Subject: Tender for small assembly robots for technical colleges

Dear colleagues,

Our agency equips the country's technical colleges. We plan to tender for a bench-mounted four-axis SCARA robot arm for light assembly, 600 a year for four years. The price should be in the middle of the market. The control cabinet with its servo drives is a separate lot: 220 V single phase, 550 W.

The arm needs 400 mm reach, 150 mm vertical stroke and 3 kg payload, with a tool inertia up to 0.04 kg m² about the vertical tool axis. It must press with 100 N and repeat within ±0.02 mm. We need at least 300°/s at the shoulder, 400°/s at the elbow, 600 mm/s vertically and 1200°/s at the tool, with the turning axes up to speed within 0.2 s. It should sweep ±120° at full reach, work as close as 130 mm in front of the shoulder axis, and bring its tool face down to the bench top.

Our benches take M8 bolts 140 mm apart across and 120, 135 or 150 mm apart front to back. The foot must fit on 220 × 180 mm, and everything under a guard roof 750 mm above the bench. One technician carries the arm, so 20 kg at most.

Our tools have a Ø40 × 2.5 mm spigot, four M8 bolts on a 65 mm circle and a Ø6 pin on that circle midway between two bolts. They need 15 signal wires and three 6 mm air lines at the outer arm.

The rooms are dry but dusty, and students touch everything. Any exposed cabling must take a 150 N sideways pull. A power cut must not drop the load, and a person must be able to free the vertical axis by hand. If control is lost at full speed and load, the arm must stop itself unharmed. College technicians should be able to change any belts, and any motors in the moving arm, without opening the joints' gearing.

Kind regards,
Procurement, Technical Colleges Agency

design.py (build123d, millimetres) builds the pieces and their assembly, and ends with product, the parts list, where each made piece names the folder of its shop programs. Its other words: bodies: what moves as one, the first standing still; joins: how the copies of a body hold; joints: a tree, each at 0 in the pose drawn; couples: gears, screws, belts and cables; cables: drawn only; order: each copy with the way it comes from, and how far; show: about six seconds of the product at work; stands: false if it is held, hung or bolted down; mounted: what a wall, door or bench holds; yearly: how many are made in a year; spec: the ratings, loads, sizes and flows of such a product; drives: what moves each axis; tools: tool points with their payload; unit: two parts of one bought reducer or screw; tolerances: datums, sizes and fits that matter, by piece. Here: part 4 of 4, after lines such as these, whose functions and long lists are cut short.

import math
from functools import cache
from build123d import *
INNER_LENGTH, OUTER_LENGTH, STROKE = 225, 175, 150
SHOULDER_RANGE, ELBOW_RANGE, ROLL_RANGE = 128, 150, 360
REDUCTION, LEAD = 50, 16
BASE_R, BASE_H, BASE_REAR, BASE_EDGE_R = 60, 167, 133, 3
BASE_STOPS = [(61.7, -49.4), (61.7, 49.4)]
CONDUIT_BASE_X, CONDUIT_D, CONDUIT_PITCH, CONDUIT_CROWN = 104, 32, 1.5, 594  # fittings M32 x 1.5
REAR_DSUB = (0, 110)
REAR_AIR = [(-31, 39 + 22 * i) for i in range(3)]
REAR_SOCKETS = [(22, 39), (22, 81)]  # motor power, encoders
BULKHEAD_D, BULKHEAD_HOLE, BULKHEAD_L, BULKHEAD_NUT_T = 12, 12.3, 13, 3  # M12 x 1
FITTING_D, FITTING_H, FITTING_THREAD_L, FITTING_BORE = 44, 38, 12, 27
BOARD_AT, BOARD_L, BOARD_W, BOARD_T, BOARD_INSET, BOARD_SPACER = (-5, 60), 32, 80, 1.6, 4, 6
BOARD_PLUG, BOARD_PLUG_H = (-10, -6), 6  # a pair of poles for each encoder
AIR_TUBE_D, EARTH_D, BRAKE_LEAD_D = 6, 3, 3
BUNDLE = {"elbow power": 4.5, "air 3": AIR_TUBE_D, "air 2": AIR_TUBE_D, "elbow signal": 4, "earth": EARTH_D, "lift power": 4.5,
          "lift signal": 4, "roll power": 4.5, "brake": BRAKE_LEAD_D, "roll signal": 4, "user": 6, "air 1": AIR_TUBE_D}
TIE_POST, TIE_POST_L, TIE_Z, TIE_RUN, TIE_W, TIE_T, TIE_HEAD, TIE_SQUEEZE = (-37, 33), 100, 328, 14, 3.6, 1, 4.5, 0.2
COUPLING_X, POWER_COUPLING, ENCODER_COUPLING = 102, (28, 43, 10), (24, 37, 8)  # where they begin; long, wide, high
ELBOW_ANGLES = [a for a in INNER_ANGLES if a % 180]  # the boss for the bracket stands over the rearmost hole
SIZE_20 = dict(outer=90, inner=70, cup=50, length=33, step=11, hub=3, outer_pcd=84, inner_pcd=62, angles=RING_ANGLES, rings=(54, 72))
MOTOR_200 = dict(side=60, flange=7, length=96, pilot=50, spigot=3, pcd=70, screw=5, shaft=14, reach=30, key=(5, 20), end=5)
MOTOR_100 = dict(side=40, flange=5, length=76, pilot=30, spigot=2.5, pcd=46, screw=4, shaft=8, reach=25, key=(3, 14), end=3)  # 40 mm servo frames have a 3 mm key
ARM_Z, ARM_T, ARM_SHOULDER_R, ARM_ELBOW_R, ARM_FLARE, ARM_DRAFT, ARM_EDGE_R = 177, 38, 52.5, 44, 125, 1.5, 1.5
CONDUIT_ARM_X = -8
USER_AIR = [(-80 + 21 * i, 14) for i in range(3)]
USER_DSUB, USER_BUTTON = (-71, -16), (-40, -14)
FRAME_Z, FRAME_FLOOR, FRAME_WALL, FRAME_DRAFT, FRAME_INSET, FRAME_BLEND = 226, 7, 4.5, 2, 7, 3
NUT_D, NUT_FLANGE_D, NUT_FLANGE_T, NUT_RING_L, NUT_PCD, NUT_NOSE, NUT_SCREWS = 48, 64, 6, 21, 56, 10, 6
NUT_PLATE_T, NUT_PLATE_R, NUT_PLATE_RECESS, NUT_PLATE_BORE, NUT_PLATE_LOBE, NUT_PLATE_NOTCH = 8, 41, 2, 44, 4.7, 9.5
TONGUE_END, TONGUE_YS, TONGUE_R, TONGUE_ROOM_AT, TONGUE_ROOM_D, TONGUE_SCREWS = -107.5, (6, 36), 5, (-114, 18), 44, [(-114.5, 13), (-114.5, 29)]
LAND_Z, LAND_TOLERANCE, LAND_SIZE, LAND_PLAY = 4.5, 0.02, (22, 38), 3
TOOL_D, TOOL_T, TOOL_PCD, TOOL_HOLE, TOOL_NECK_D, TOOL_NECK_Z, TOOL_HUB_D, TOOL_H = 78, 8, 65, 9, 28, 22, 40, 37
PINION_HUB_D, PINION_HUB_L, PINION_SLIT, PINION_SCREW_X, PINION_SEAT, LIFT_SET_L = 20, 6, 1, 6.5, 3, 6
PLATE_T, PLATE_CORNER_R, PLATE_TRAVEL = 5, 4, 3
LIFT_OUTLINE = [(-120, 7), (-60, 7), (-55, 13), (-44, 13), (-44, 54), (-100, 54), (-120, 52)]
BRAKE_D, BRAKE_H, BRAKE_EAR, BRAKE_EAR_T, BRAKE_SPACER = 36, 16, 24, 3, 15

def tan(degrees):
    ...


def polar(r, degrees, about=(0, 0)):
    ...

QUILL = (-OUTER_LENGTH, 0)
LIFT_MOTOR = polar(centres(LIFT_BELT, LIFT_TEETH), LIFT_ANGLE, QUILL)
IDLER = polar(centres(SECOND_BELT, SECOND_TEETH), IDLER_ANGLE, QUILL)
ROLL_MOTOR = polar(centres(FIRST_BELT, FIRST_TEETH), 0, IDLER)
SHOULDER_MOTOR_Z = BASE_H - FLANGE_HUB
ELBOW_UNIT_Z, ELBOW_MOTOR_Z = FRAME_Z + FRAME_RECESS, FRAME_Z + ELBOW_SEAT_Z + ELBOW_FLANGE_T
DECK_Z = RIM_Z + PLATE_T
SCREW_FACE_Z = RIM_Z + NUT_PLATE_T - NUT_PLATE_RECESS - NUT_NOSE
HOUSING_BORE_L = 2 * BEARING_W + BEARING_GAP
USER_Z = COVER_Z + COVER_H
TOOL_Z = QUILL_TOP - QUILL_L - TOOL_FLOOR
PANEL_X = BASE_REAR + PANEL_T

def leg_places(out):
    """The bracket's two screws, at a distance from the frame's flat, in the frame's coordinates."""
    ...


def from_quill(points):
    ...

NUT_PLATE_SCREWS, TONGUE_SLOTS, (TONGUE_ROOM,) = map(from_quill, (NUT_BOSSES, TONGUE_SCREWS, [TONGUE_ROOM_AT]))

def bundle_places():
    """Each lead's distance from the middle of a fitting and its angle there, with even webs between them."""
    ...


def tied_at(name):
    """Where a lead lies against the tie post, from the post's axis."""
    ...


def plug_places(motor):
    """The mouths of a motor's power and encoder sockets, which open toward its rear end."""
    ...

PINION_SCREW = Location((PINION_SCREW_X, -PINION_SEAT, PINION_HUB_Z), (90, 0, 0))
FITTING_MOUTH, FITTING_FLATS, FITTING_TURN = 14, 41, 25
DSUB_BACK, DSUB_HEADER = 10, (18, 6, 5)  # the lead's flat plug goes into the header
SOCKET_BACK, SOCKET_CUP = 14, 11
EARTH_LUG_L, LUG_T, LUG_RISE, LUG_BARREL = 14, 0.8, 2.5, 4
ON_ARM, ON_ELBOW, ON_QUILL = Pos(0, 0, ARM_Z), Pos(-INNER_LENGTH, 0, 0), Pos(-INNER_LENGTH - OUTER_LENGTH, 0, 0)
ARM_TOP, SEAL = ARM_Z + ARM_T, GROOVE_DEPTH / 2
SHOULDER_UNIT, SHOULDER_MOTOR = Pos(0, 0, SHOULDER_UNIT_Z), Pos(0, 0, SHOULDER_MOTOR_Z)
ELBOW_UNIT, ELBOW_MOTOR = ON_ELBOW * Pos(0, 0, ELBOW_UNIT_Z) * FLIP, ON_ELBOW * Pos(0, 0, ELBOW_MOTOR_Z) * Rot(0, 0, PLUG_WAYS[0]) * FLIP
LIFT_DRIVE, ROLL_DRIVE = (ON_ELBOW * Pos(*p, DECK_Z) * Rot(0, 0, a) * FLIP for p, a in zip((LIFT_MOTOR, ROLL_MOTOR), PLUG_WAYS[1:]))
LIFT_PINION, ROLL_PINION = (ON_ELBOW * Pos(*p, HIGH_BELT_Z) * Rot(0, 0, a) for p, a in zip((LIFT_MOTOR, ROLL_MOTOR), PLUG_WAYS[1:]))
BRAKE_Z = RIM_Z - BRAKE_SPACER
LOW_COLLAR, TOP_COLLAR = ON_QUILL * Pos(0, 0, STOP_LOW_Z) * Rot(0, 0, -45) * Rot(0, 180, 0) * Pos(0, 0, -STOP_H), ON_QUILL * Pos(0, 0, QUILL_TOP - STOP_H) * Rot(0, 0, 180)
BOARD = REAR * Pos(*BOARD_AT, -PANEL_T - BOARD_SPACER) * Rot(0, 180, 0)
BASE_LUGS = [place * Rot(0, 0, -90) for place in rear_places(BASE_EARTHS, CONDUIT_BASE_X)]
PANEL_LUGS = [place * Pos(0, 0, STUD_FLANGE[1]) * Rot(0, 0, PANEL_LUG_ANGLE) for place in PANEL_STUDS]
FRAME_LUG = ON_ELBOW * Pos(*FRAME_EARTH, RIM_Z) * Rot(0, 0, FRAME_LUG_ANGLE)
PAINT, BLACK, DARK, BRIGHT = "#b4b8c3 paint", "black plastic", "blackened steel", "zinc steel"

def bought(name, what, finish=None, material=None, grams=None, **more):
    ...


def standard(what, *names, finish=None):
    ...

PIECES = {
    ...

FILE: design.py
    **bought("Stop cushion", "polyurethane cap for an M6 socket head", "#b4b8c3 plastic", "TPU", 0.6),
    **standard("ISO4762 M2.5x8", "Pinion clamp screw"),
    **standard("ISO4762 M3x8", "Brake screw"),
    **standard("ISO4762 M3x10", "Elbow cam screw"),
    **standard("ISO4762 M3x10", "Panel screw", finish=BRIGHT),
    **standard("ISO4762 M3x12", "Arm screw", "Elbow unit screw"),
    **standard("ISO4762 M3x16", "Shoulder unit screw", "Elbow ring screw"),
    **standard("ISO4762 M4x8", "Spline pulley screw"),
    **standard("ISO4762 M4x10", "Quill motor screw", "Housing screw", "Earth screw", "Pinion screw", "Tongue screw"),
    **standard("ISO4762 M4x12", "Flange screw", finish=BRIGHT),
    **standard("ISO4762 M4x12", "Elbow motor screw", "Screw ring screw", "Plate screw"),
    **standard("ISO4762 M4x12", "Collar screw", "Clamp screw"),
    **standard("ISO4762 M4x14", "Elbow flange screw"),
    **standard("ISO4762 M4x16", "Screw pulley screw"),
    **standard("ISO4762 M4x25", "Nut plate screw"),
    **standard("ISO4762 M4x30", "Harness screw"),
    **standard("ISO4762 M4x40", "Stop cap screw"),
    **standard("ISO4762 M5x12", "Shoulder cam screw"),
    **standard("ISO4762 M5x16", "Shoulder motor screw"),
    **standard("ISO4762 M6x12", "Idler screw"),
    **standard("ISO4762 M6x12", "Elbow stop", finish=BRIGHT),
    **standard("ISO4762 M8x16", "Shoulder stop", finish=BRIGHT),
    **standard("ISO7380 M2.5x6", "Socket screw", "Top screw"),
    **standard("ISO7380 M3x6", "Nut cover screw", "Board screw"),
    **standard("ISO7380 M3x10", "Cover screw"),
    **standard("ISO7380 M4x16", "Bracket screw"),
    **standard("ISO7380 M4x12", "Spline ring screw"),
    **standard("ISO7380 M8x16", "Stop pin screw"),
    **standard("ISO10642 M4x12", "Keeper screw"),
    **standard("ISO4032 M4", "Earth nut"),
    **standard(f"ISO4026 M3x{LIFT_SET_L}", "Lift set screw"),
    **standard("ISO4026 M5x6", "Tool set screw"),
    **standard("ISO7089 M3", "Elbow cam washer"),
    **standard("ISO7089 M4", "Plate washer", "Housing washer", "Tongue washer"),
    **standard("ISO7089 M5", "Shoulder cam washer"),
}


def one(*names):
    return [name if name[-1].isdigit() else f"{name}-1" for name in names]


def many(name, last, first=1):
    return [f"{name}-{i}" for i in range(first, last + 1)]


BODIES = {
    "base": one("Base"),
    "shoulder rotor": one("Shoulder rotor", "Shoulder key", "Shoulder wave generator", "Shoulder cam washer", "Shoulder cam screw"),
    "inner arm": one("Inner arm", "Shoulder flexspline", "Shoulder seal", "Stop slide", "Stop keeper", "Elbow flexspline", "Elbow seal")
    + many("Arm screw", 16) + many("Shoulder buffer", 2) + many("Keeper screw", 4) + many("Elbow stop", 2) + many("Stop cushion", 2) + many("Elbow ring screw", 12),
    "outer arm": one("Arm frame", "Elbow circular spline", "Frame seal", "Elbow flange", "Elbow motor", "Stop pin", "Stop pin screw", "Stop buffer",
                     "Earth lug-3", "Earth washer-3", "Earth screw-3", "Stop cap", "Strain relief-2", "Harness cap-2", "Tie post", "Cable tie",
                     "Spline nut ring", "Nut plate", "Screw nut ring", "Lift plate", "Roll plate",
                     "Brake", "Idler housing", "Bearing spacer", "Lift belt", "First roll belt", "Second roll belt",
                     "Conduit bracket", "Panel backing", "Conduit fitting-2", "Harness clamp", "Clamp dowel", "Brake button",
                     "User socket-2", "Arm cover", "Tube hood", "Nut cover", "Leg strap")
    + [copy for name, *span in (("Elbow unit screw", len(ELBOW_ANGLES)), ("Elbow motor screw", 4), ("Post", 2), ("Spline ring screw", NUT_SCREWS),
                                ("Elbow flange screw", 4), ("Tongue washer", 2), ("Tongue screw", 2), ("Harness screw", 4, 3),
                                ("Cap spacer", 3), ("Stop cap screw", 3), ("Nut plate dowel", 2),
                                ("Screw ring screw", 3), ("Nut plate washer", 3), ("Nut plate screw", 3),
                                ("Plate washer", 7), ("Plate screw", 7), ("Quill motor", 2), ("Quill motor screw", 8),
                                ("Brake spacer", 2), ("Brake screw", 2), ("Housing washer", 2), ("Housing screw", 2),
                                ("Bearing outer ring", 2), ("Bracket screw", 2), ("Air fitting", 6, 4), ("Bulkhead nut", 7, 4),
                                ("Jack screw", 4, 3), ("Cover screw", 4), ("Top screw", 4),
                                ("Nut cover screw", 3)) for copy in many(name, *span)],
    "elbow rotor": one("Elbow rotor", "Elbow key", "Elbow wave generator", "Elbow cam washer", "Elbow cam screw"),
    "spline nut": one("Spline nut", "Spline pulley") + many("Spline pulley screw", 6),
    "quill": one("Quill", "Tool flange", "Clamp cap", "Tool set screw") + many("Stop collar", 2) + many("Collar screw", 2) + many("Bump washer", 2) + many("Clamp screw", 2),
    "screw nut": one("Screw nut", "Screw pulley") + many("Screw pulley screw", 6),
    "lift rotor": one("Quill rotor", "Lift key", "Lift pinion", "Lift set screw", "Brake rotor"),
    "idler": one("Idler shaft", "Shaft spacer", "Idler key", "Idler pulley", "Idler washer", "Idler screw", "Idler pinion", "Pinion washer", "Pinion screw")
    + many("Bearing inner ring", 2),
    "roll rotor": one("Quill rotor-2", "Roll pinion", "Pinion clamp screw"),
}


def arm(x, y, z):
    """A point of the outer arm, from the elbow axis."""
    return [x - INNER_LENGTH, y, z]


def hinge(name, on, moves, at, reach=None):
    return {"name": name, "type": "hinge", "on": on, "moves": moves, "at": at, "axis": [0, 0, 1], **({"range": [-reach, reach]} if reach else {})}


def put(names, way=None, travel=30):
    return {"put": one(names) if isinstance(names, str) else names, **({"from": list(way), "travel": travel} if way else {})}


def group(name, *steps):
    return {"group": name, "steps": list(steps)}


TOP, UNDER, BACK, FRONT = (0, 0, 1), (0, 0, -1), (1, 0, 0), (-1, 0, 0)


def way_of(place, axis=(0, 0, 1)):
    """The direction of a placed piece's own axis."""
    return [round(v, 6) for v in (place * Pos(axis)).position - place.position]


def belt(name):
    return {"put": one(name), "in_place": "wound"}  # an endless belt is slipped slack over its pinion's flange, and tensioned by the slots


# Every screw of the reducers, motors, nuts, pulleys, collars and stops goes in with medium threadlocker; the idler's end screw takes 4 N m.
# The shoulder's stop screws are of class 12.9, and take 25 N m.
# The roll drive is screwed down at the slack end of its slots. The spline pulley then goes into the loop of the second belt from above, in the open, and the belt is tensioned.
# The ball screw's nut never leaves the quill. On the bench the lift plate is screwed to the nut plate's tongue, with its belt on and tensioned. That unit is
# lowered whole: only the quill's tip has to find its way, into the spline nut, whose balls are caged.
# The harness is made and tested on the bench. Its upper plugs, none over 18 x 6 or 13 x 9, and its earth lug are drawn up one by one through the fittings and the
# conduit. Then both ends are clamped, the earth lugs are screwed down, the brake and earth leads are tied to their post, and the rear panel is plugged on and closed.
# Zeros: a gauge pin holds the shoulder at 0 (inner arm to flange) and the elbow at 90 (inner arm to frame); lift and roll are zeroed with the tool flange on a
# gauge block, whose pin enters the flange's reamed hole.
ORDER = [
    put("Base"), put("Flange dowel", TOP),
    group("shoulder drive",
          put(one("Shoulder circular spline", "Shoulder flexspline")), put("Flange seal", UNDER),
          put("Shoulder flange", UNDER), put(many("Shoulder unit screw", 16), UNDER),
          group("shoulder motor", put(one("Shoulder motor", "Shoulder rotor")), put("Motor seal", TOP), put("Shoulder key", BACK),
                put("Shoulder wave generator", TOP), put("Shoulder cam washer", TOP), put("Shoulder cam screw", TOP)),
          put(["@shoulder motor"], UNDER, 60), put(many("Shoulder motor screw", 4), UNDER, 110)),
    put(["@shoulder drive"], TOP, 130), put(many("Flange screw", 6), TOP),
    put(many("Shoulder stop", 2), TOP), put("Conduit fitting", TOP), put("Shoulder seal", TOP),
    group("inner arm",
          put("Inner arm"), put(many("Shoulder buffer", 2), UNDER), put("Stop slide", UNDER), put("Stop keeper", UNDER), put(many("Keeper screw", 4), UNDER),
          put(many("Elbow stop", 2), TOP), put(many("Stop cushion", 2), TOP)),
    put(["@inner arm"], TOP, 50), put(many("Arm screw", 16), TOP),
    group("elbow drive",
          put("Arm frame"), put("Stop pin", UNDER), put("Stop pin screw", TOP, 60), put("Stop buffer", UNDER),
          put(many("Post", 2) + one("Tie post"), TOP, 60), put(many("Nut plate dowel", 2), TOP),
          put(one("Spline nut ring", "Spline nut"), TOP, 90), put(many("Spline ring screw", NUT_SCREWS), TOP, 60),
          group("elbow unit", put(one("Elbow circular spline", "Elbow flexspline")), put("Frame seal", TOP), put("Elbow seal", UNDER)),
          put(["@elbow unit"], UNDER), put(many("Elbow unit screw", len(ELBOW_ANGLES)), TOP, 60)),
    put(["@elbow drive"], TOP, 40), put(many("Elbow ring screw", 12), UNDER, 40),
    group("elbow motor",
          put("Elbow flange"), put(one("Elbow motor", "Elbow rotor"), TOP), put(many("Elbow motor screw", 4), TOP, 90), put("Elbow key", way_of(ELBOW_MOTOR, BACK), 6),
          put("Elbow wave generator", UNDER), put("Elbow cam washer", UNDER), put("Elbow cam screw", UNDER)),
    put(["@elbow motor"], TOP, 70), put(many("Elbow flange screw", 4), TOP, 90),
    group("roll drive",
          put("Roll plate"),
          group("idler", put("Idler housing"), put(one("Bearing outer ring-2", "Bearing inner ring-2"), UNDER),
                put("Bearing spacer", UNDER), put("Shaft spacer", UNDER), put(one("Bearing outer ring", "Bearing inner ring"), UNDER)),
          put(["@idler"], TOP), put(many("Housing washer", 2), TOP), put(many("Housing screw", 2), TOP, 40),
          group("idler shaft", put("Idler shaft"), put("Idler key", BACK), put("Idler pulley", UNDER, 40), put("Idler pinion", UNDER),
                put("Pinion washer", UNDER), put("Pinion screw", UNDER)),
          put(["@idler shaft"], UNDER, 50), put("Idler washer", TOP), put("Idler screw", TOP),
          put(one("Quill motor-2", "Quill rotor-2"), TOP), put(many("Quill motor screw", 8, 5), TOP, 90),
          put("Roll pinion", UNDER), put("Pinion clamp screw", way_of(ROLL_PINION * PINION_SCREW), 12), belt("First roll belt"), belt("Second roll belt")),
    put(["@roll drive"], TOP, 60), put(many("Plate washer", 7, 4), TOP), put(many("Plate screw", 7, 4), TOP),
    put("Spline pulley", TOP, 50), put(many("Spline pulley screw", NUT_SCREWS), TOP, 40),
    group("quill unit",
          put(one("Quill", "Screw nut", "Screw nut ring")), put("Nut plate", UNDER, 170), put(many("Screw ring screw", 3), TOP),
          put(many("Cap spacer", 3), TOP), put("Stop cap", TOP, 180), put(many("Stop cap screw", 3), TOP, 45),
          put("Screw pulley", UNDER, 160), put(many("Screw pulley screw", 6), UNDER),
          group("lift drive",
                put("Lift plate"), put(one("Quill motor", "Quill rotor"), TOP), put(many("Quill motor screw", 4), TOP, 90), put("Lift key", way_of(LIFT_PINION, BACK)),
                put("Lift pinion", UNDER), put("Lift set screw", way_of(LIFT_PINION, BACK), 15), belt("Lift belt"), put(many("Brake spacer", 2), UNDER),
                put(one("Brake", "Brake rotor"), UNDER), put(many("Brake screw", 2), UNDER)),
          put(["@lift drive"], UNDER, 240), put(many("Tongue washer", 2), TOP), put(many("Tongue screw", 2), TOP)),
    put(["@quill unit"], TOP, 200), put(many("Nut plate washer", 3), TOP), put(many("Nut plate screw", 3), TOP),
    put(many("Plate washer", 3), TOP), put(many("Plate screw", 3), TOP),
    put("Nut cover", UNDER, 110), put(many("Nut cover screw", 3), UNDER),
    put("Bump washer", UNDER, 70), put("Stop collar", UNDER, 70), put("Collar screw", way_of(LOW_COLLAR, (0, -1, 0))),
    put("Bump washer-2", TOP), put("Stop collar-2", TOP), put("Collar screw-2", way_of(TOP_COLLAR, (0, -1, 0))),
    group("user panel",
          put("Conduit bracket"), put("Leg strap", way_of(leg_places(0)[0])), put("Panel backing", UNDER, 5),
          group("harness clamp", put("Harness clamp"), put("Clamp dowel", TOP)), put(["@harness clamp"], UNDER), put("Conduit fitting-2", TOP),
          put(many("Air fitting", 6, 4) + one("Brake button"), TOP), put(many("Bulkhead nut", 7, 4), UNDER),
          put("User socket-2", TOP), put(many("Jack screw", 4, 3), TOP)),
    put(["@user panel"], TOP, 180), put(many("Bracket screw", 2), way_of(leg_places(0)[0])),
    put("Strain relief", BACK, 50), put("Harness cap", BACK, 40), put(many("Harness screw", 2), BACK, 40),
    put("Strain relief-2", UNDER, 20), {"put": one("Harness cap-2"), "path": [[10, 0, 0], [0, 0, -20]]}, put(many("Harness screw", 4, 3), BACK, 40),
    put(many("Earth lug", 2), BACK), put(many("Earth washer", 2), BACK), put(many("Earth screw", 2), BACK),
    put("Earth lug-3", TOP), put("Earth washer-3", TOP), put("Earth screw-3", TOP), {"put": one("Cable tie"), "in_place": "tied"},
    group("rear panel",
          put("Rear panel"), put(many("Board spacer", 4) + many("Earth stud", 2), FRONT), put(one("Power socket", "Encoder socket"), BACK), put(many("Socket screw", 8), BACK),
          put("User socket", BACK), put(many("Jack screw", 2), BACK),
          put(many("Air fitting", 3), BACK), put(many("Bulkhead nut", 3), FRONT),
          put(many("Earth lug", 5, 4), FRONT), put(many("Earth washer", 5, 4), FRONT), put(many("Earth nut", 2), FRONT),
          put("Battery board", FRONT), put(many("Board screw", 4), FRONT)),
    put(one("Power coupling", "Encoder coupling"), BACK, 70),
    put("Panel gasket", BACK), put(["@rear panel"], BACK), put(many("Panel screw", 4), BACK),
    group("arm cover", put("Arm cover"), put("Tube hood", TOP)),
    put(["@arm cover"], TOP, 270), put(many("Cover screw", 4), TOP, 140), put(many("Top screw", 4), TOP),
    put("Tool flange", UNDER, 45), put("Tool set screw", (0, -1, 0)), put("Clamp cap", (0, -1, 0)), put(many("Clamp screw", 2), (0, -1, 0)),
]

ARCH_R = (CONDUIT_BASE_X + INNER_LENGTH - CONDUIT_ARM_X) / 2
ARCH_X, ARCH_Z = CONDUIT_BASE_X - ARCH_R, CONDUIT_CROWN - ARCH_R
BEND = 3.3  # bend radius in cable diameters


def point(body, place, way):
    return [body, [round(v, 2) for v in place], [round(v, 4) for v in way]]


def laid(body, d, corners):
    """A cable along straight runs, with a bend at each corner."""
    corners = [Vector(c) for c in corners]
    ways = [(b - a).normalized() for a, b in zip(corners, corners[1:])]
    points = [point(body, corners[0], ways[0])]
    for corner, a, b in zip(corners[1:], ways, ways[1:]):
        back = BEND * d * tan(a.get_angle(b) / 2)
        points += [point(body, corner - a * back, a), point(body, corner + b * back, b)]
    points.append(point(body, corners[-1], ways[-1]))
    return [p for i, p in enumerate(points) if not 0 < i < len(points) - 1 or min(math.dist(p[1], points[k][1]) for k in (i - 1, -1)) > 1]


def arch(dx, y):
    """The way over the conduit's arch, at an offset from its middle."""
    return [point("base", (CONDUIT_BASE_X - dx, y, ARCH_Z), TOP), point("inner arm", (ARCH_X, y, CONDUIT_CROWN - dx), FRONT)]


def cable(d, finish, through):
    return {"d": d, "finish": finish, "through": through}


def in_arm(d, corners):
    return laid("outer arm", d, [arm(*p) for p in corners])


def harness(name, finish, lower, rise, drop, upper):
    """A lead of the bundle: over the corners lower in the base, up from the height rise through both clamps, down to the height drop, and over the corners upper."""
    d, (dx, y) = BUNDLE[name], polar(*bundle_places()[name])
    rising = [(CONDUIT_BASE_X - dx, y, z) for z in (rise, BASE_H + FITTING_H)]
    falling = [(CONDUIT_ARM_X + dx, y, z) for z in (USER_Z + FITTING_MOUTH, drop)]
    return cable(d, finish, laid("base", d, lower + rising) + arch(dx, y) + in_arm(d, falling + upper))


def in_base(d, finish, corners):
    return cable(d, finish, laid("base", d, corners))


def loop(start, x, corner):
    """A service loop: forward from the rear panel toward x, and across to a corner, where it turns back."""
    return [start, (x, *start[1:]), corner]


def to_mouth(mouth, z):
    """The last two corners of a lead that comes to an upright socket from the height z."""
    return [(*mouth[:2], z), mouth]


def pole(socket, y):
    """A place on the front of the coupling behind a rear socket."""
    return COUPLING_X - (POWER_COUPLING, ENCODER_COUPLING)[socket][0], REAR_SOCKETS[socket][0] + y, REAR_SOCKETS[socket][1]


def barrel(lug, out=0):
    """The end of a lug's barrel, or a place further out along it."""
    return tuple((lug * Pos(EARTH_LUG_L + out, 0, LUG_RISE + LUG_BARREL / 2)).position)


def through_tie(name, low):
    """The two corners between which a lead runs down the tie post."""
    x, y = tied_at(name)
    return [(TIE_POST[0] + x, TIE_POST[1] + y, z) for z in (TIE_Z + TIE_RUN, low)]


def plugs(place, motor):
    return [tuple((place * Pos(p)).position) for p in plug_places(motor)]


POWER, SIGNAL, AIR, EARTH = "orange rubber", "green rubber", "blue plastic", "yellow rubber"
SHOULDER_PLUGS = plugs(SHOULDER_MOTOR, MOTOR_200)
ELBOW_PLUGS, LIFT_PLUGS, ROLL_PLUGS = (plugs(ON_ELBOW.inverse() * place, MOTOR_100) for place in (ELBOW_MOTOR, LIFT_DRIVE, ROLL_DRIVE))
UNDER_PANEL, SOCKET_X = USER_Z - BULKHEAD_L, PANEL_X - SOCKET_BACK
BUTTON_PINS = [(USER_BUTTON[0], USER_BUTTON[1] + s * 2, UNDER_PANEL) for s in (1, -1)]
BRAKE_LEAD, EARTH_PIN = (*polar(BRAKE_D / 2, 0, LIFT_MOTOR), BRAKE_Z - 11), (SOCKET_X, *polar(7.5, 45, REAR_SOCKETS[0]))
BATTERY_PLUG = tuple((BOARD * Pos(*BOARD_PLUG, BOARD_T + BOARD_PLUG_H)).position)
(STUD_IN, STUD_OUT, BASE_OUT, BASE_IN), FRAME_IN = map(barrel, PANEL_LUGS + BASE_LUGS), ON_ELBOW.inverse() * FRAME_LUG
AIR_ROUTES = [((18, (48, -48, 133)), 93, 364, (-45, 7, 350), 381),  # loop in the base, rise, drop, corner in the arm, turn up to the union
              ((65, (29, -17, 71)), 113, 360, (-34, 18, 354), 383),
              ((45, (60, 16, 87)), 120, 361, (-41, 9, 345), 383)]

# Electrics. The cabinet holds the mains breaker, the four servo drives, which limit each motor's current, the fused 24 V supply with its battery, the safety monitor, and the two-channel stop circuit,
# which takes the drives' torque off and drops the brake. Each rear socket has a sleeved tail to its coupling, where the harness plugs on.
# Every lead at the rear panel has a service loop that lets the panel out by 100 mm, with its earth lead still on.
#   Motor rails: 3 x 220 V from one drive each, through the power socket (5 A a pole), in 4-core cables of 0.5 mm2. Each drive's current limit gives its
#     axis's peak, which for shoulder and elbow is the reducer's repeated peak. Shoulder 1.6 A, limit 3.58 A (56 N m); elbow 1.1 A, limit 2.87 A (34 N m);
#     lift 1.1 A, limit 3.3 A (450 N); roll 1.1 A, limit 2.3 A (7 N m).
#   Brake rail: 24 V 0.25 A. Three cores run from the power coupling to the button: 0 V, the lift drive's brake output, and the standing 24 V, which the button
#     bridges to that output. Two cores run on from there to the brake.
#   Encoder rail: 5 V 0.15 A each and an RS-485 pair from each drive, through the encoder socket, in 6-core cables.
#   Backup rail: 3.6 V 0.2 mA from the cell on the battery board, behind its resistor and blocking diode. The four encoders' backup pairs leave their cables at the
#     harness's half of the encoder coupling, and end in one plug on the board. The cell is changed with the cabinet off and both its plugs pulled.
#   Earth: three leads of 1.5 mm2, from the power socket to the rear panel, from the panel to the base's rib, and from the rib to the arm frame's rim.
#     Each lug has a stud or screw of its own, on bare metal under a serrated washer.
#     The motors' fourth cores earth their cases; the bracket is screwed to the frame on a bare patch.
#   User lines: 15 cores, 24 V 0.5 A, plugged into User socket-1 and User socket-2, and three air tubes.
CABLES = [
    cable(CONDUIT_D, "#23231f plastic", [point("base", (CONDUIT_BASE_X, 0, BASE_H + FITTING_H), TOP), *arch(0, 0),
                                         point("outer arm", arm(CONDUIT_ARM_X, 0, USER_Z + FITTING_MOUTH), UNDER)]),
    *[in_base(8, "black rubber", [(SOCKET_X, *place), (COUPLING_X, *place)]) for place in REAR_SOCKETS],
    in_base(EARTH_D, EARTH, loop(EARTH_PIN, 108, (110, 38, 67)) + to_mouth(STUD_IN, 57)),
    in_base(EARTH_D, EARTH, [*to_mouth(STUD_OUT, 135)[::-1], (86, 43, 115), (86, 20, 92), *to_mouth(BASE_IN, 92)]),
    in_base(4.5, POWER, loop(pole(0, 8), -4, (13, -5, 11)) + to_mouth(SHOULDER_PLUGS[0], 52)),
    in_base(4, SIGNAL, loop(pole(1, -7), 66, (6, 25, 23)) + to_mouth(SHOULDER_PLUGS[1], 19)),
    in_base(3.5, "red rubber", loop(BATTERY_PLUG, 77, (57, *pole(1, 0)[1:])) + [pole(1, 0)]),
    harness("elbow power", POWER, loop(pole(0, 17), 39, (70, -20, 80)), 124, 374, to_mouth(ELBOW_PLUGS[0], 330)),
    harness("elbow signal", SIGNAL, loop(pole(1, 14), 59, (38, 28, 100)), 110, 375, [(-10, 19, 363), *to_mouth(ELBOW_PLUGS[1], 333)]),
    harness("lift power", POWER, loop(pole(0, 0), 57, (51, 24, 73)), 115, 360, to_mouth(LIFT_PLUGS[0], 378)),
    harness("lift signal", SIGNAL, loop(pole(1, 7), 59, (64, 3, 115)), 116, 363, to_mouth(LIFT_PLUGS[1], 354)),
    harness("roll power", POWER, loop(pole(0, -17), 53, (66, -26, 66)), 112, 353, to_mouth(ROLL_PLUGS[0], 384)),
    harness("roll signal", SIGNAL, loop(pole(1, -14), 58, (59, -26, 77)), 115, 360, to_mouth(ROLL_PLUGS[1], 385)),
    harness("earth", EARTH, to_mouth(BASE_OUT, 105)[::-1], 119, 375, [*through_tie("earth", TIE_Z - TIE_RUN), barrel(FRAME_IN, 16), barrel(FRAME_IN)]),
    harness("brake", "black rubber", loop(pole(0, -9), 52, (49, 2, 48)), 117, 361, to_mouth(BUTTON_PINS[0], 377)),
    cable(BRAKE_LEAD_D, "black rubber", in_arm(BRAKE_LEAD_D, [*to_mouth(BUTTON_PINS[1], 376)[::-1], (-47, 5, 362), *through_tie("brake", BRAKE_LEAD[2]), BRAKE_LEAD])),
    harness("user", "grey rubber", loop((PANEL_X - DSUB_BACK, *REAR_DSUB), 38, (78, -60, 98)), 114, 355, [(-29, -45, 364), *to_mouth((*USER_DSUB, USER_Z - DSUB_BACK), 376)]),
    *[harness(f"air {i}", AIR, loop((PANEL_X - BULKHEAD_L, *rear), *lower), rise, drop, [corner, *to_mouth((*user, UNDER_PANEL), z)])
      for i, ((lower, rise, drop, corner, z), rear, user) in enumerate(zip(AIR_ROUTES, REAR_AIR[::-1], USER_AIR), 1)],
]

# Land and tongue count from the undersides that lie on the frame.
LAND_MIDDLE = (TONGUE_SCREWS[0][0], sum(TONGUE_YS) / 2)

TOLERANCES = {
    "Lift plate": {"datums": [[*LAND_MIDDLE, 0], [*LIFT_MOTOR, PLATE_T / 2], [LIFT_MOTOR[0], LIFT_OUTLINE[0][1], PLATE_T / 2]],
                   "features": [{"at": [*LAND_MIDDLE, LAND_Z], "place": LAND_TOLERANCE}]},
    "Nut plate": {"datums": [[-NUT_FLANGE_D / 2, 0, 0], [-NUT_FLANGE_D / 2, 0, NUT_PLATE_T - NUT_PLATE_RECESS / 2], [*NUT_PLATE_SCREWS[0], NUT_PLATE_T / 2]],
                  "features": [{"at": [*from_quill([LAND_MIDDLE])[0], LAND_Z], "place": LAND_TOLERANCE}]},
}

product = {
    "name": "Four-axis SCARA robot, 400 mm reach",
    "yearly": 600,
    "pieces": PIECES,
    "bodies": BODIES,
    "joins": [["Flange dowel-1", "Base-1", "press"], *[[dowel, "Arm frame-1", "press"] for dowel in many("Nut plate dowel", 2)],
              ["Bearing inner ring-1", "Idler shaft-1", "press"], ["Bearing inner ring-2", "Idler shaft-1", "press"],
              ["Stop collar-1", "Quill-1", "clamp"], ["Stop collar-2", "Quill-1", "clamp"], ["Roll pinion-1", "Quill rotor-2", "clamp"],
              ["Bump washer-1", "Stop collar-1", "glue"], ["Bump washer-2", "Stop collar-2", "glue"],
              *[[stud, "Rear panel-1", "weld"] for stud in many("Board spacer", 4) + many("Earth stud", 2)],
              *[[f"Stop cushion-{i}", f"Elbow stop-{i}", "press"] for i in (1, 2)], *[[f"Strain relief-{i}", f"Harness cap-{i}", "clamp"] for i in (1, 2)],
              *[[buffer, "Inner arm-1", "glue"] for buffer in many("Shoulder buffer", 2)],
              ["Clamp dowel-1", "Harness clamp-1", "press"], ["Cable tie-1", "Tie post-1", "tie"],
              ["Leg strap-1", "Conduit bracket-1", "weld"], ["Tube hood-1", "Arm cover-1", "glue"]],
    "joints": [
        hinge("shoulder", "base", "inner arm", [0, 0, ARM_Z + SIZE_20["step"]], SHOULDER_RANGE),
        hinge("shoulder rotor", "base", "shoulder rotor", [0, 0, SHOULDER_MOTOR_Z]),
        hinge("elbow", "inner arm", "outer arm", arm(0, 0, ARM_TOP), ELBOW_RANGE),
        hinge("elbow rotor", "outer arm", "elbow rotor", arm(0, 0, ELBOW_MOTOR_Z)),
        hinge("roll", "outer arm", "spline nut", arm(*QUILL, FRAME_Z), ROLL_RANGE),
        {"name": "lift", "type": "slide", "on": "spline nut", "moves": "quill", "at": arm(*QUILL, FRAME_Z), "axis": [0, 0, 1], "range": [-STROKE, 0]},
        hinge("screw nut", "outer arm", "screw nut", arm(*QUILL, SCREW_FACE_Z + NUT_RING_L)),
        hinge("lift rotor", "outer arm", "lift rotor", arm(*LIFT_MOTOR, DECK_Z)),
        hinge("idler", "outer arm", "idler", arm(*IDLER, DECK_Z + HOUSING_BORE_L / 2)),
        hinge("roll rotor", "outer arm", "roll rotor", arm(*ROLL_MOTOR, DECK_Z)),
    ],
    "couples": [
        {"follows": "shoulder rotor", "drive": "shoulder", "ratio": -REDUCTION, "between": one("Shoulder wave generator", "Shoulder flexspline"), "unit": True},
        {"follows": "elbow rotor", "drive": "elbow", "ratio": REDUCTION, "between": one("Elbow wave generator", "Elbow flexspline"), "unit": True},
        {"follows": "screw nut", "drive": "lift", "ratio": -360 / LEAD, "between": one("Screw nut", "Quill"), "unit": True},
        {"follows": "lift rotor", "drive": "screw nut", "between": one("Lift pinion", "Screw pulley"), "belt": "Lift belt-1"},
        {"follows": "idler", "drive": "roll", "between": one("Idler pinion", "Spline pulley"), "belt": "Second roll belt-1"},
        {"follows": "roll rotor", "drive": "idler", "between": one("Roll pinion", "Idler pulley"), "belt": "First roll belt-1"},
    ],
    # Only the lift has a brake. Without power only the friction of the roll motor's seal, geared 11.5:1, is there to keep the quill from screwing itself down.
    # With the elbow folded, the controller keeps the lowered quill and its tool out of the base.
    "drives": [
        {"joint": "shoulder", "by": one("Shoulder motor", "Shoulder rotor"), "rated": 25, "peak": 56, "speed": 360},
        {"joint": "elbow", "by": one("Elbow motor", "Elbow rotor"), "rated": 13, "peak": 34, "speed": 470},
        {"joint": "lift", "by": one("Quill motor", "Quill rotor"), "rated": 150, "peak": 450, "speed": 710, "brake": True, "with": "roll"},
        {"joint": "roll", "by": one("Quill motor-2", "Quill rotor-2"), "rated": 3.29, "peak": 7, "speed": 1500},
    ],
    "tools": [{"on": "Tool flange-1", "at": arm(*QUILL, TOOL_Z), "payload_kg": 3}],
    "tolerances": TOLERANCES,
    "cables": CABLES,
    "order": ORDER,
    "show": [
        {"move": {"shoulder": 55, "elbow": 70, "roll": -125}, "seconds": 1.1},
        {"move": {"lift": -115}, "seconds": 0.5},
        {"move": {"lift": 0}, "seconds": 0.5},
        {"move": {"shoulder": -80, "elbow": 105, "roll": 245}, "seconds": 1.6},
        {"move": {"lift": -115}, "seconds": 0.5},
        {"move": {"lift": 0}, "seconds": 0.5},
        {"move": {"shoulder": 0, "elbow": 0, "roll": 0}, "seconds": 1.3},
    ],
    "stands": False,
    "mounted": ["Base-1"],
    "spec": {"grams": 17700, "volts": 220, "watts": 550, "mates": [["Tool flange-1", f"PCD {TOOL_PCD}"]],
             "loads": [{"on": "Tool flange-1", "newtons": 100, "way": [0, 0, 1], "at": arm(*QUILL, TOOL_Z)},
                       {"on": "Shoulder stop-1", "newtons": 6200, "way": [*polar(1, 51), 0], "at": [*BASE_STOPS[0], BASE_H + 4.5]},
                       {"on": "Conduit fitting-2", "newtons": 150, "way": [0, 1, 0], "at": arm(CONDUIT_ARM_X, 0, USER_Z + FITTING_H / 2)}]},
}
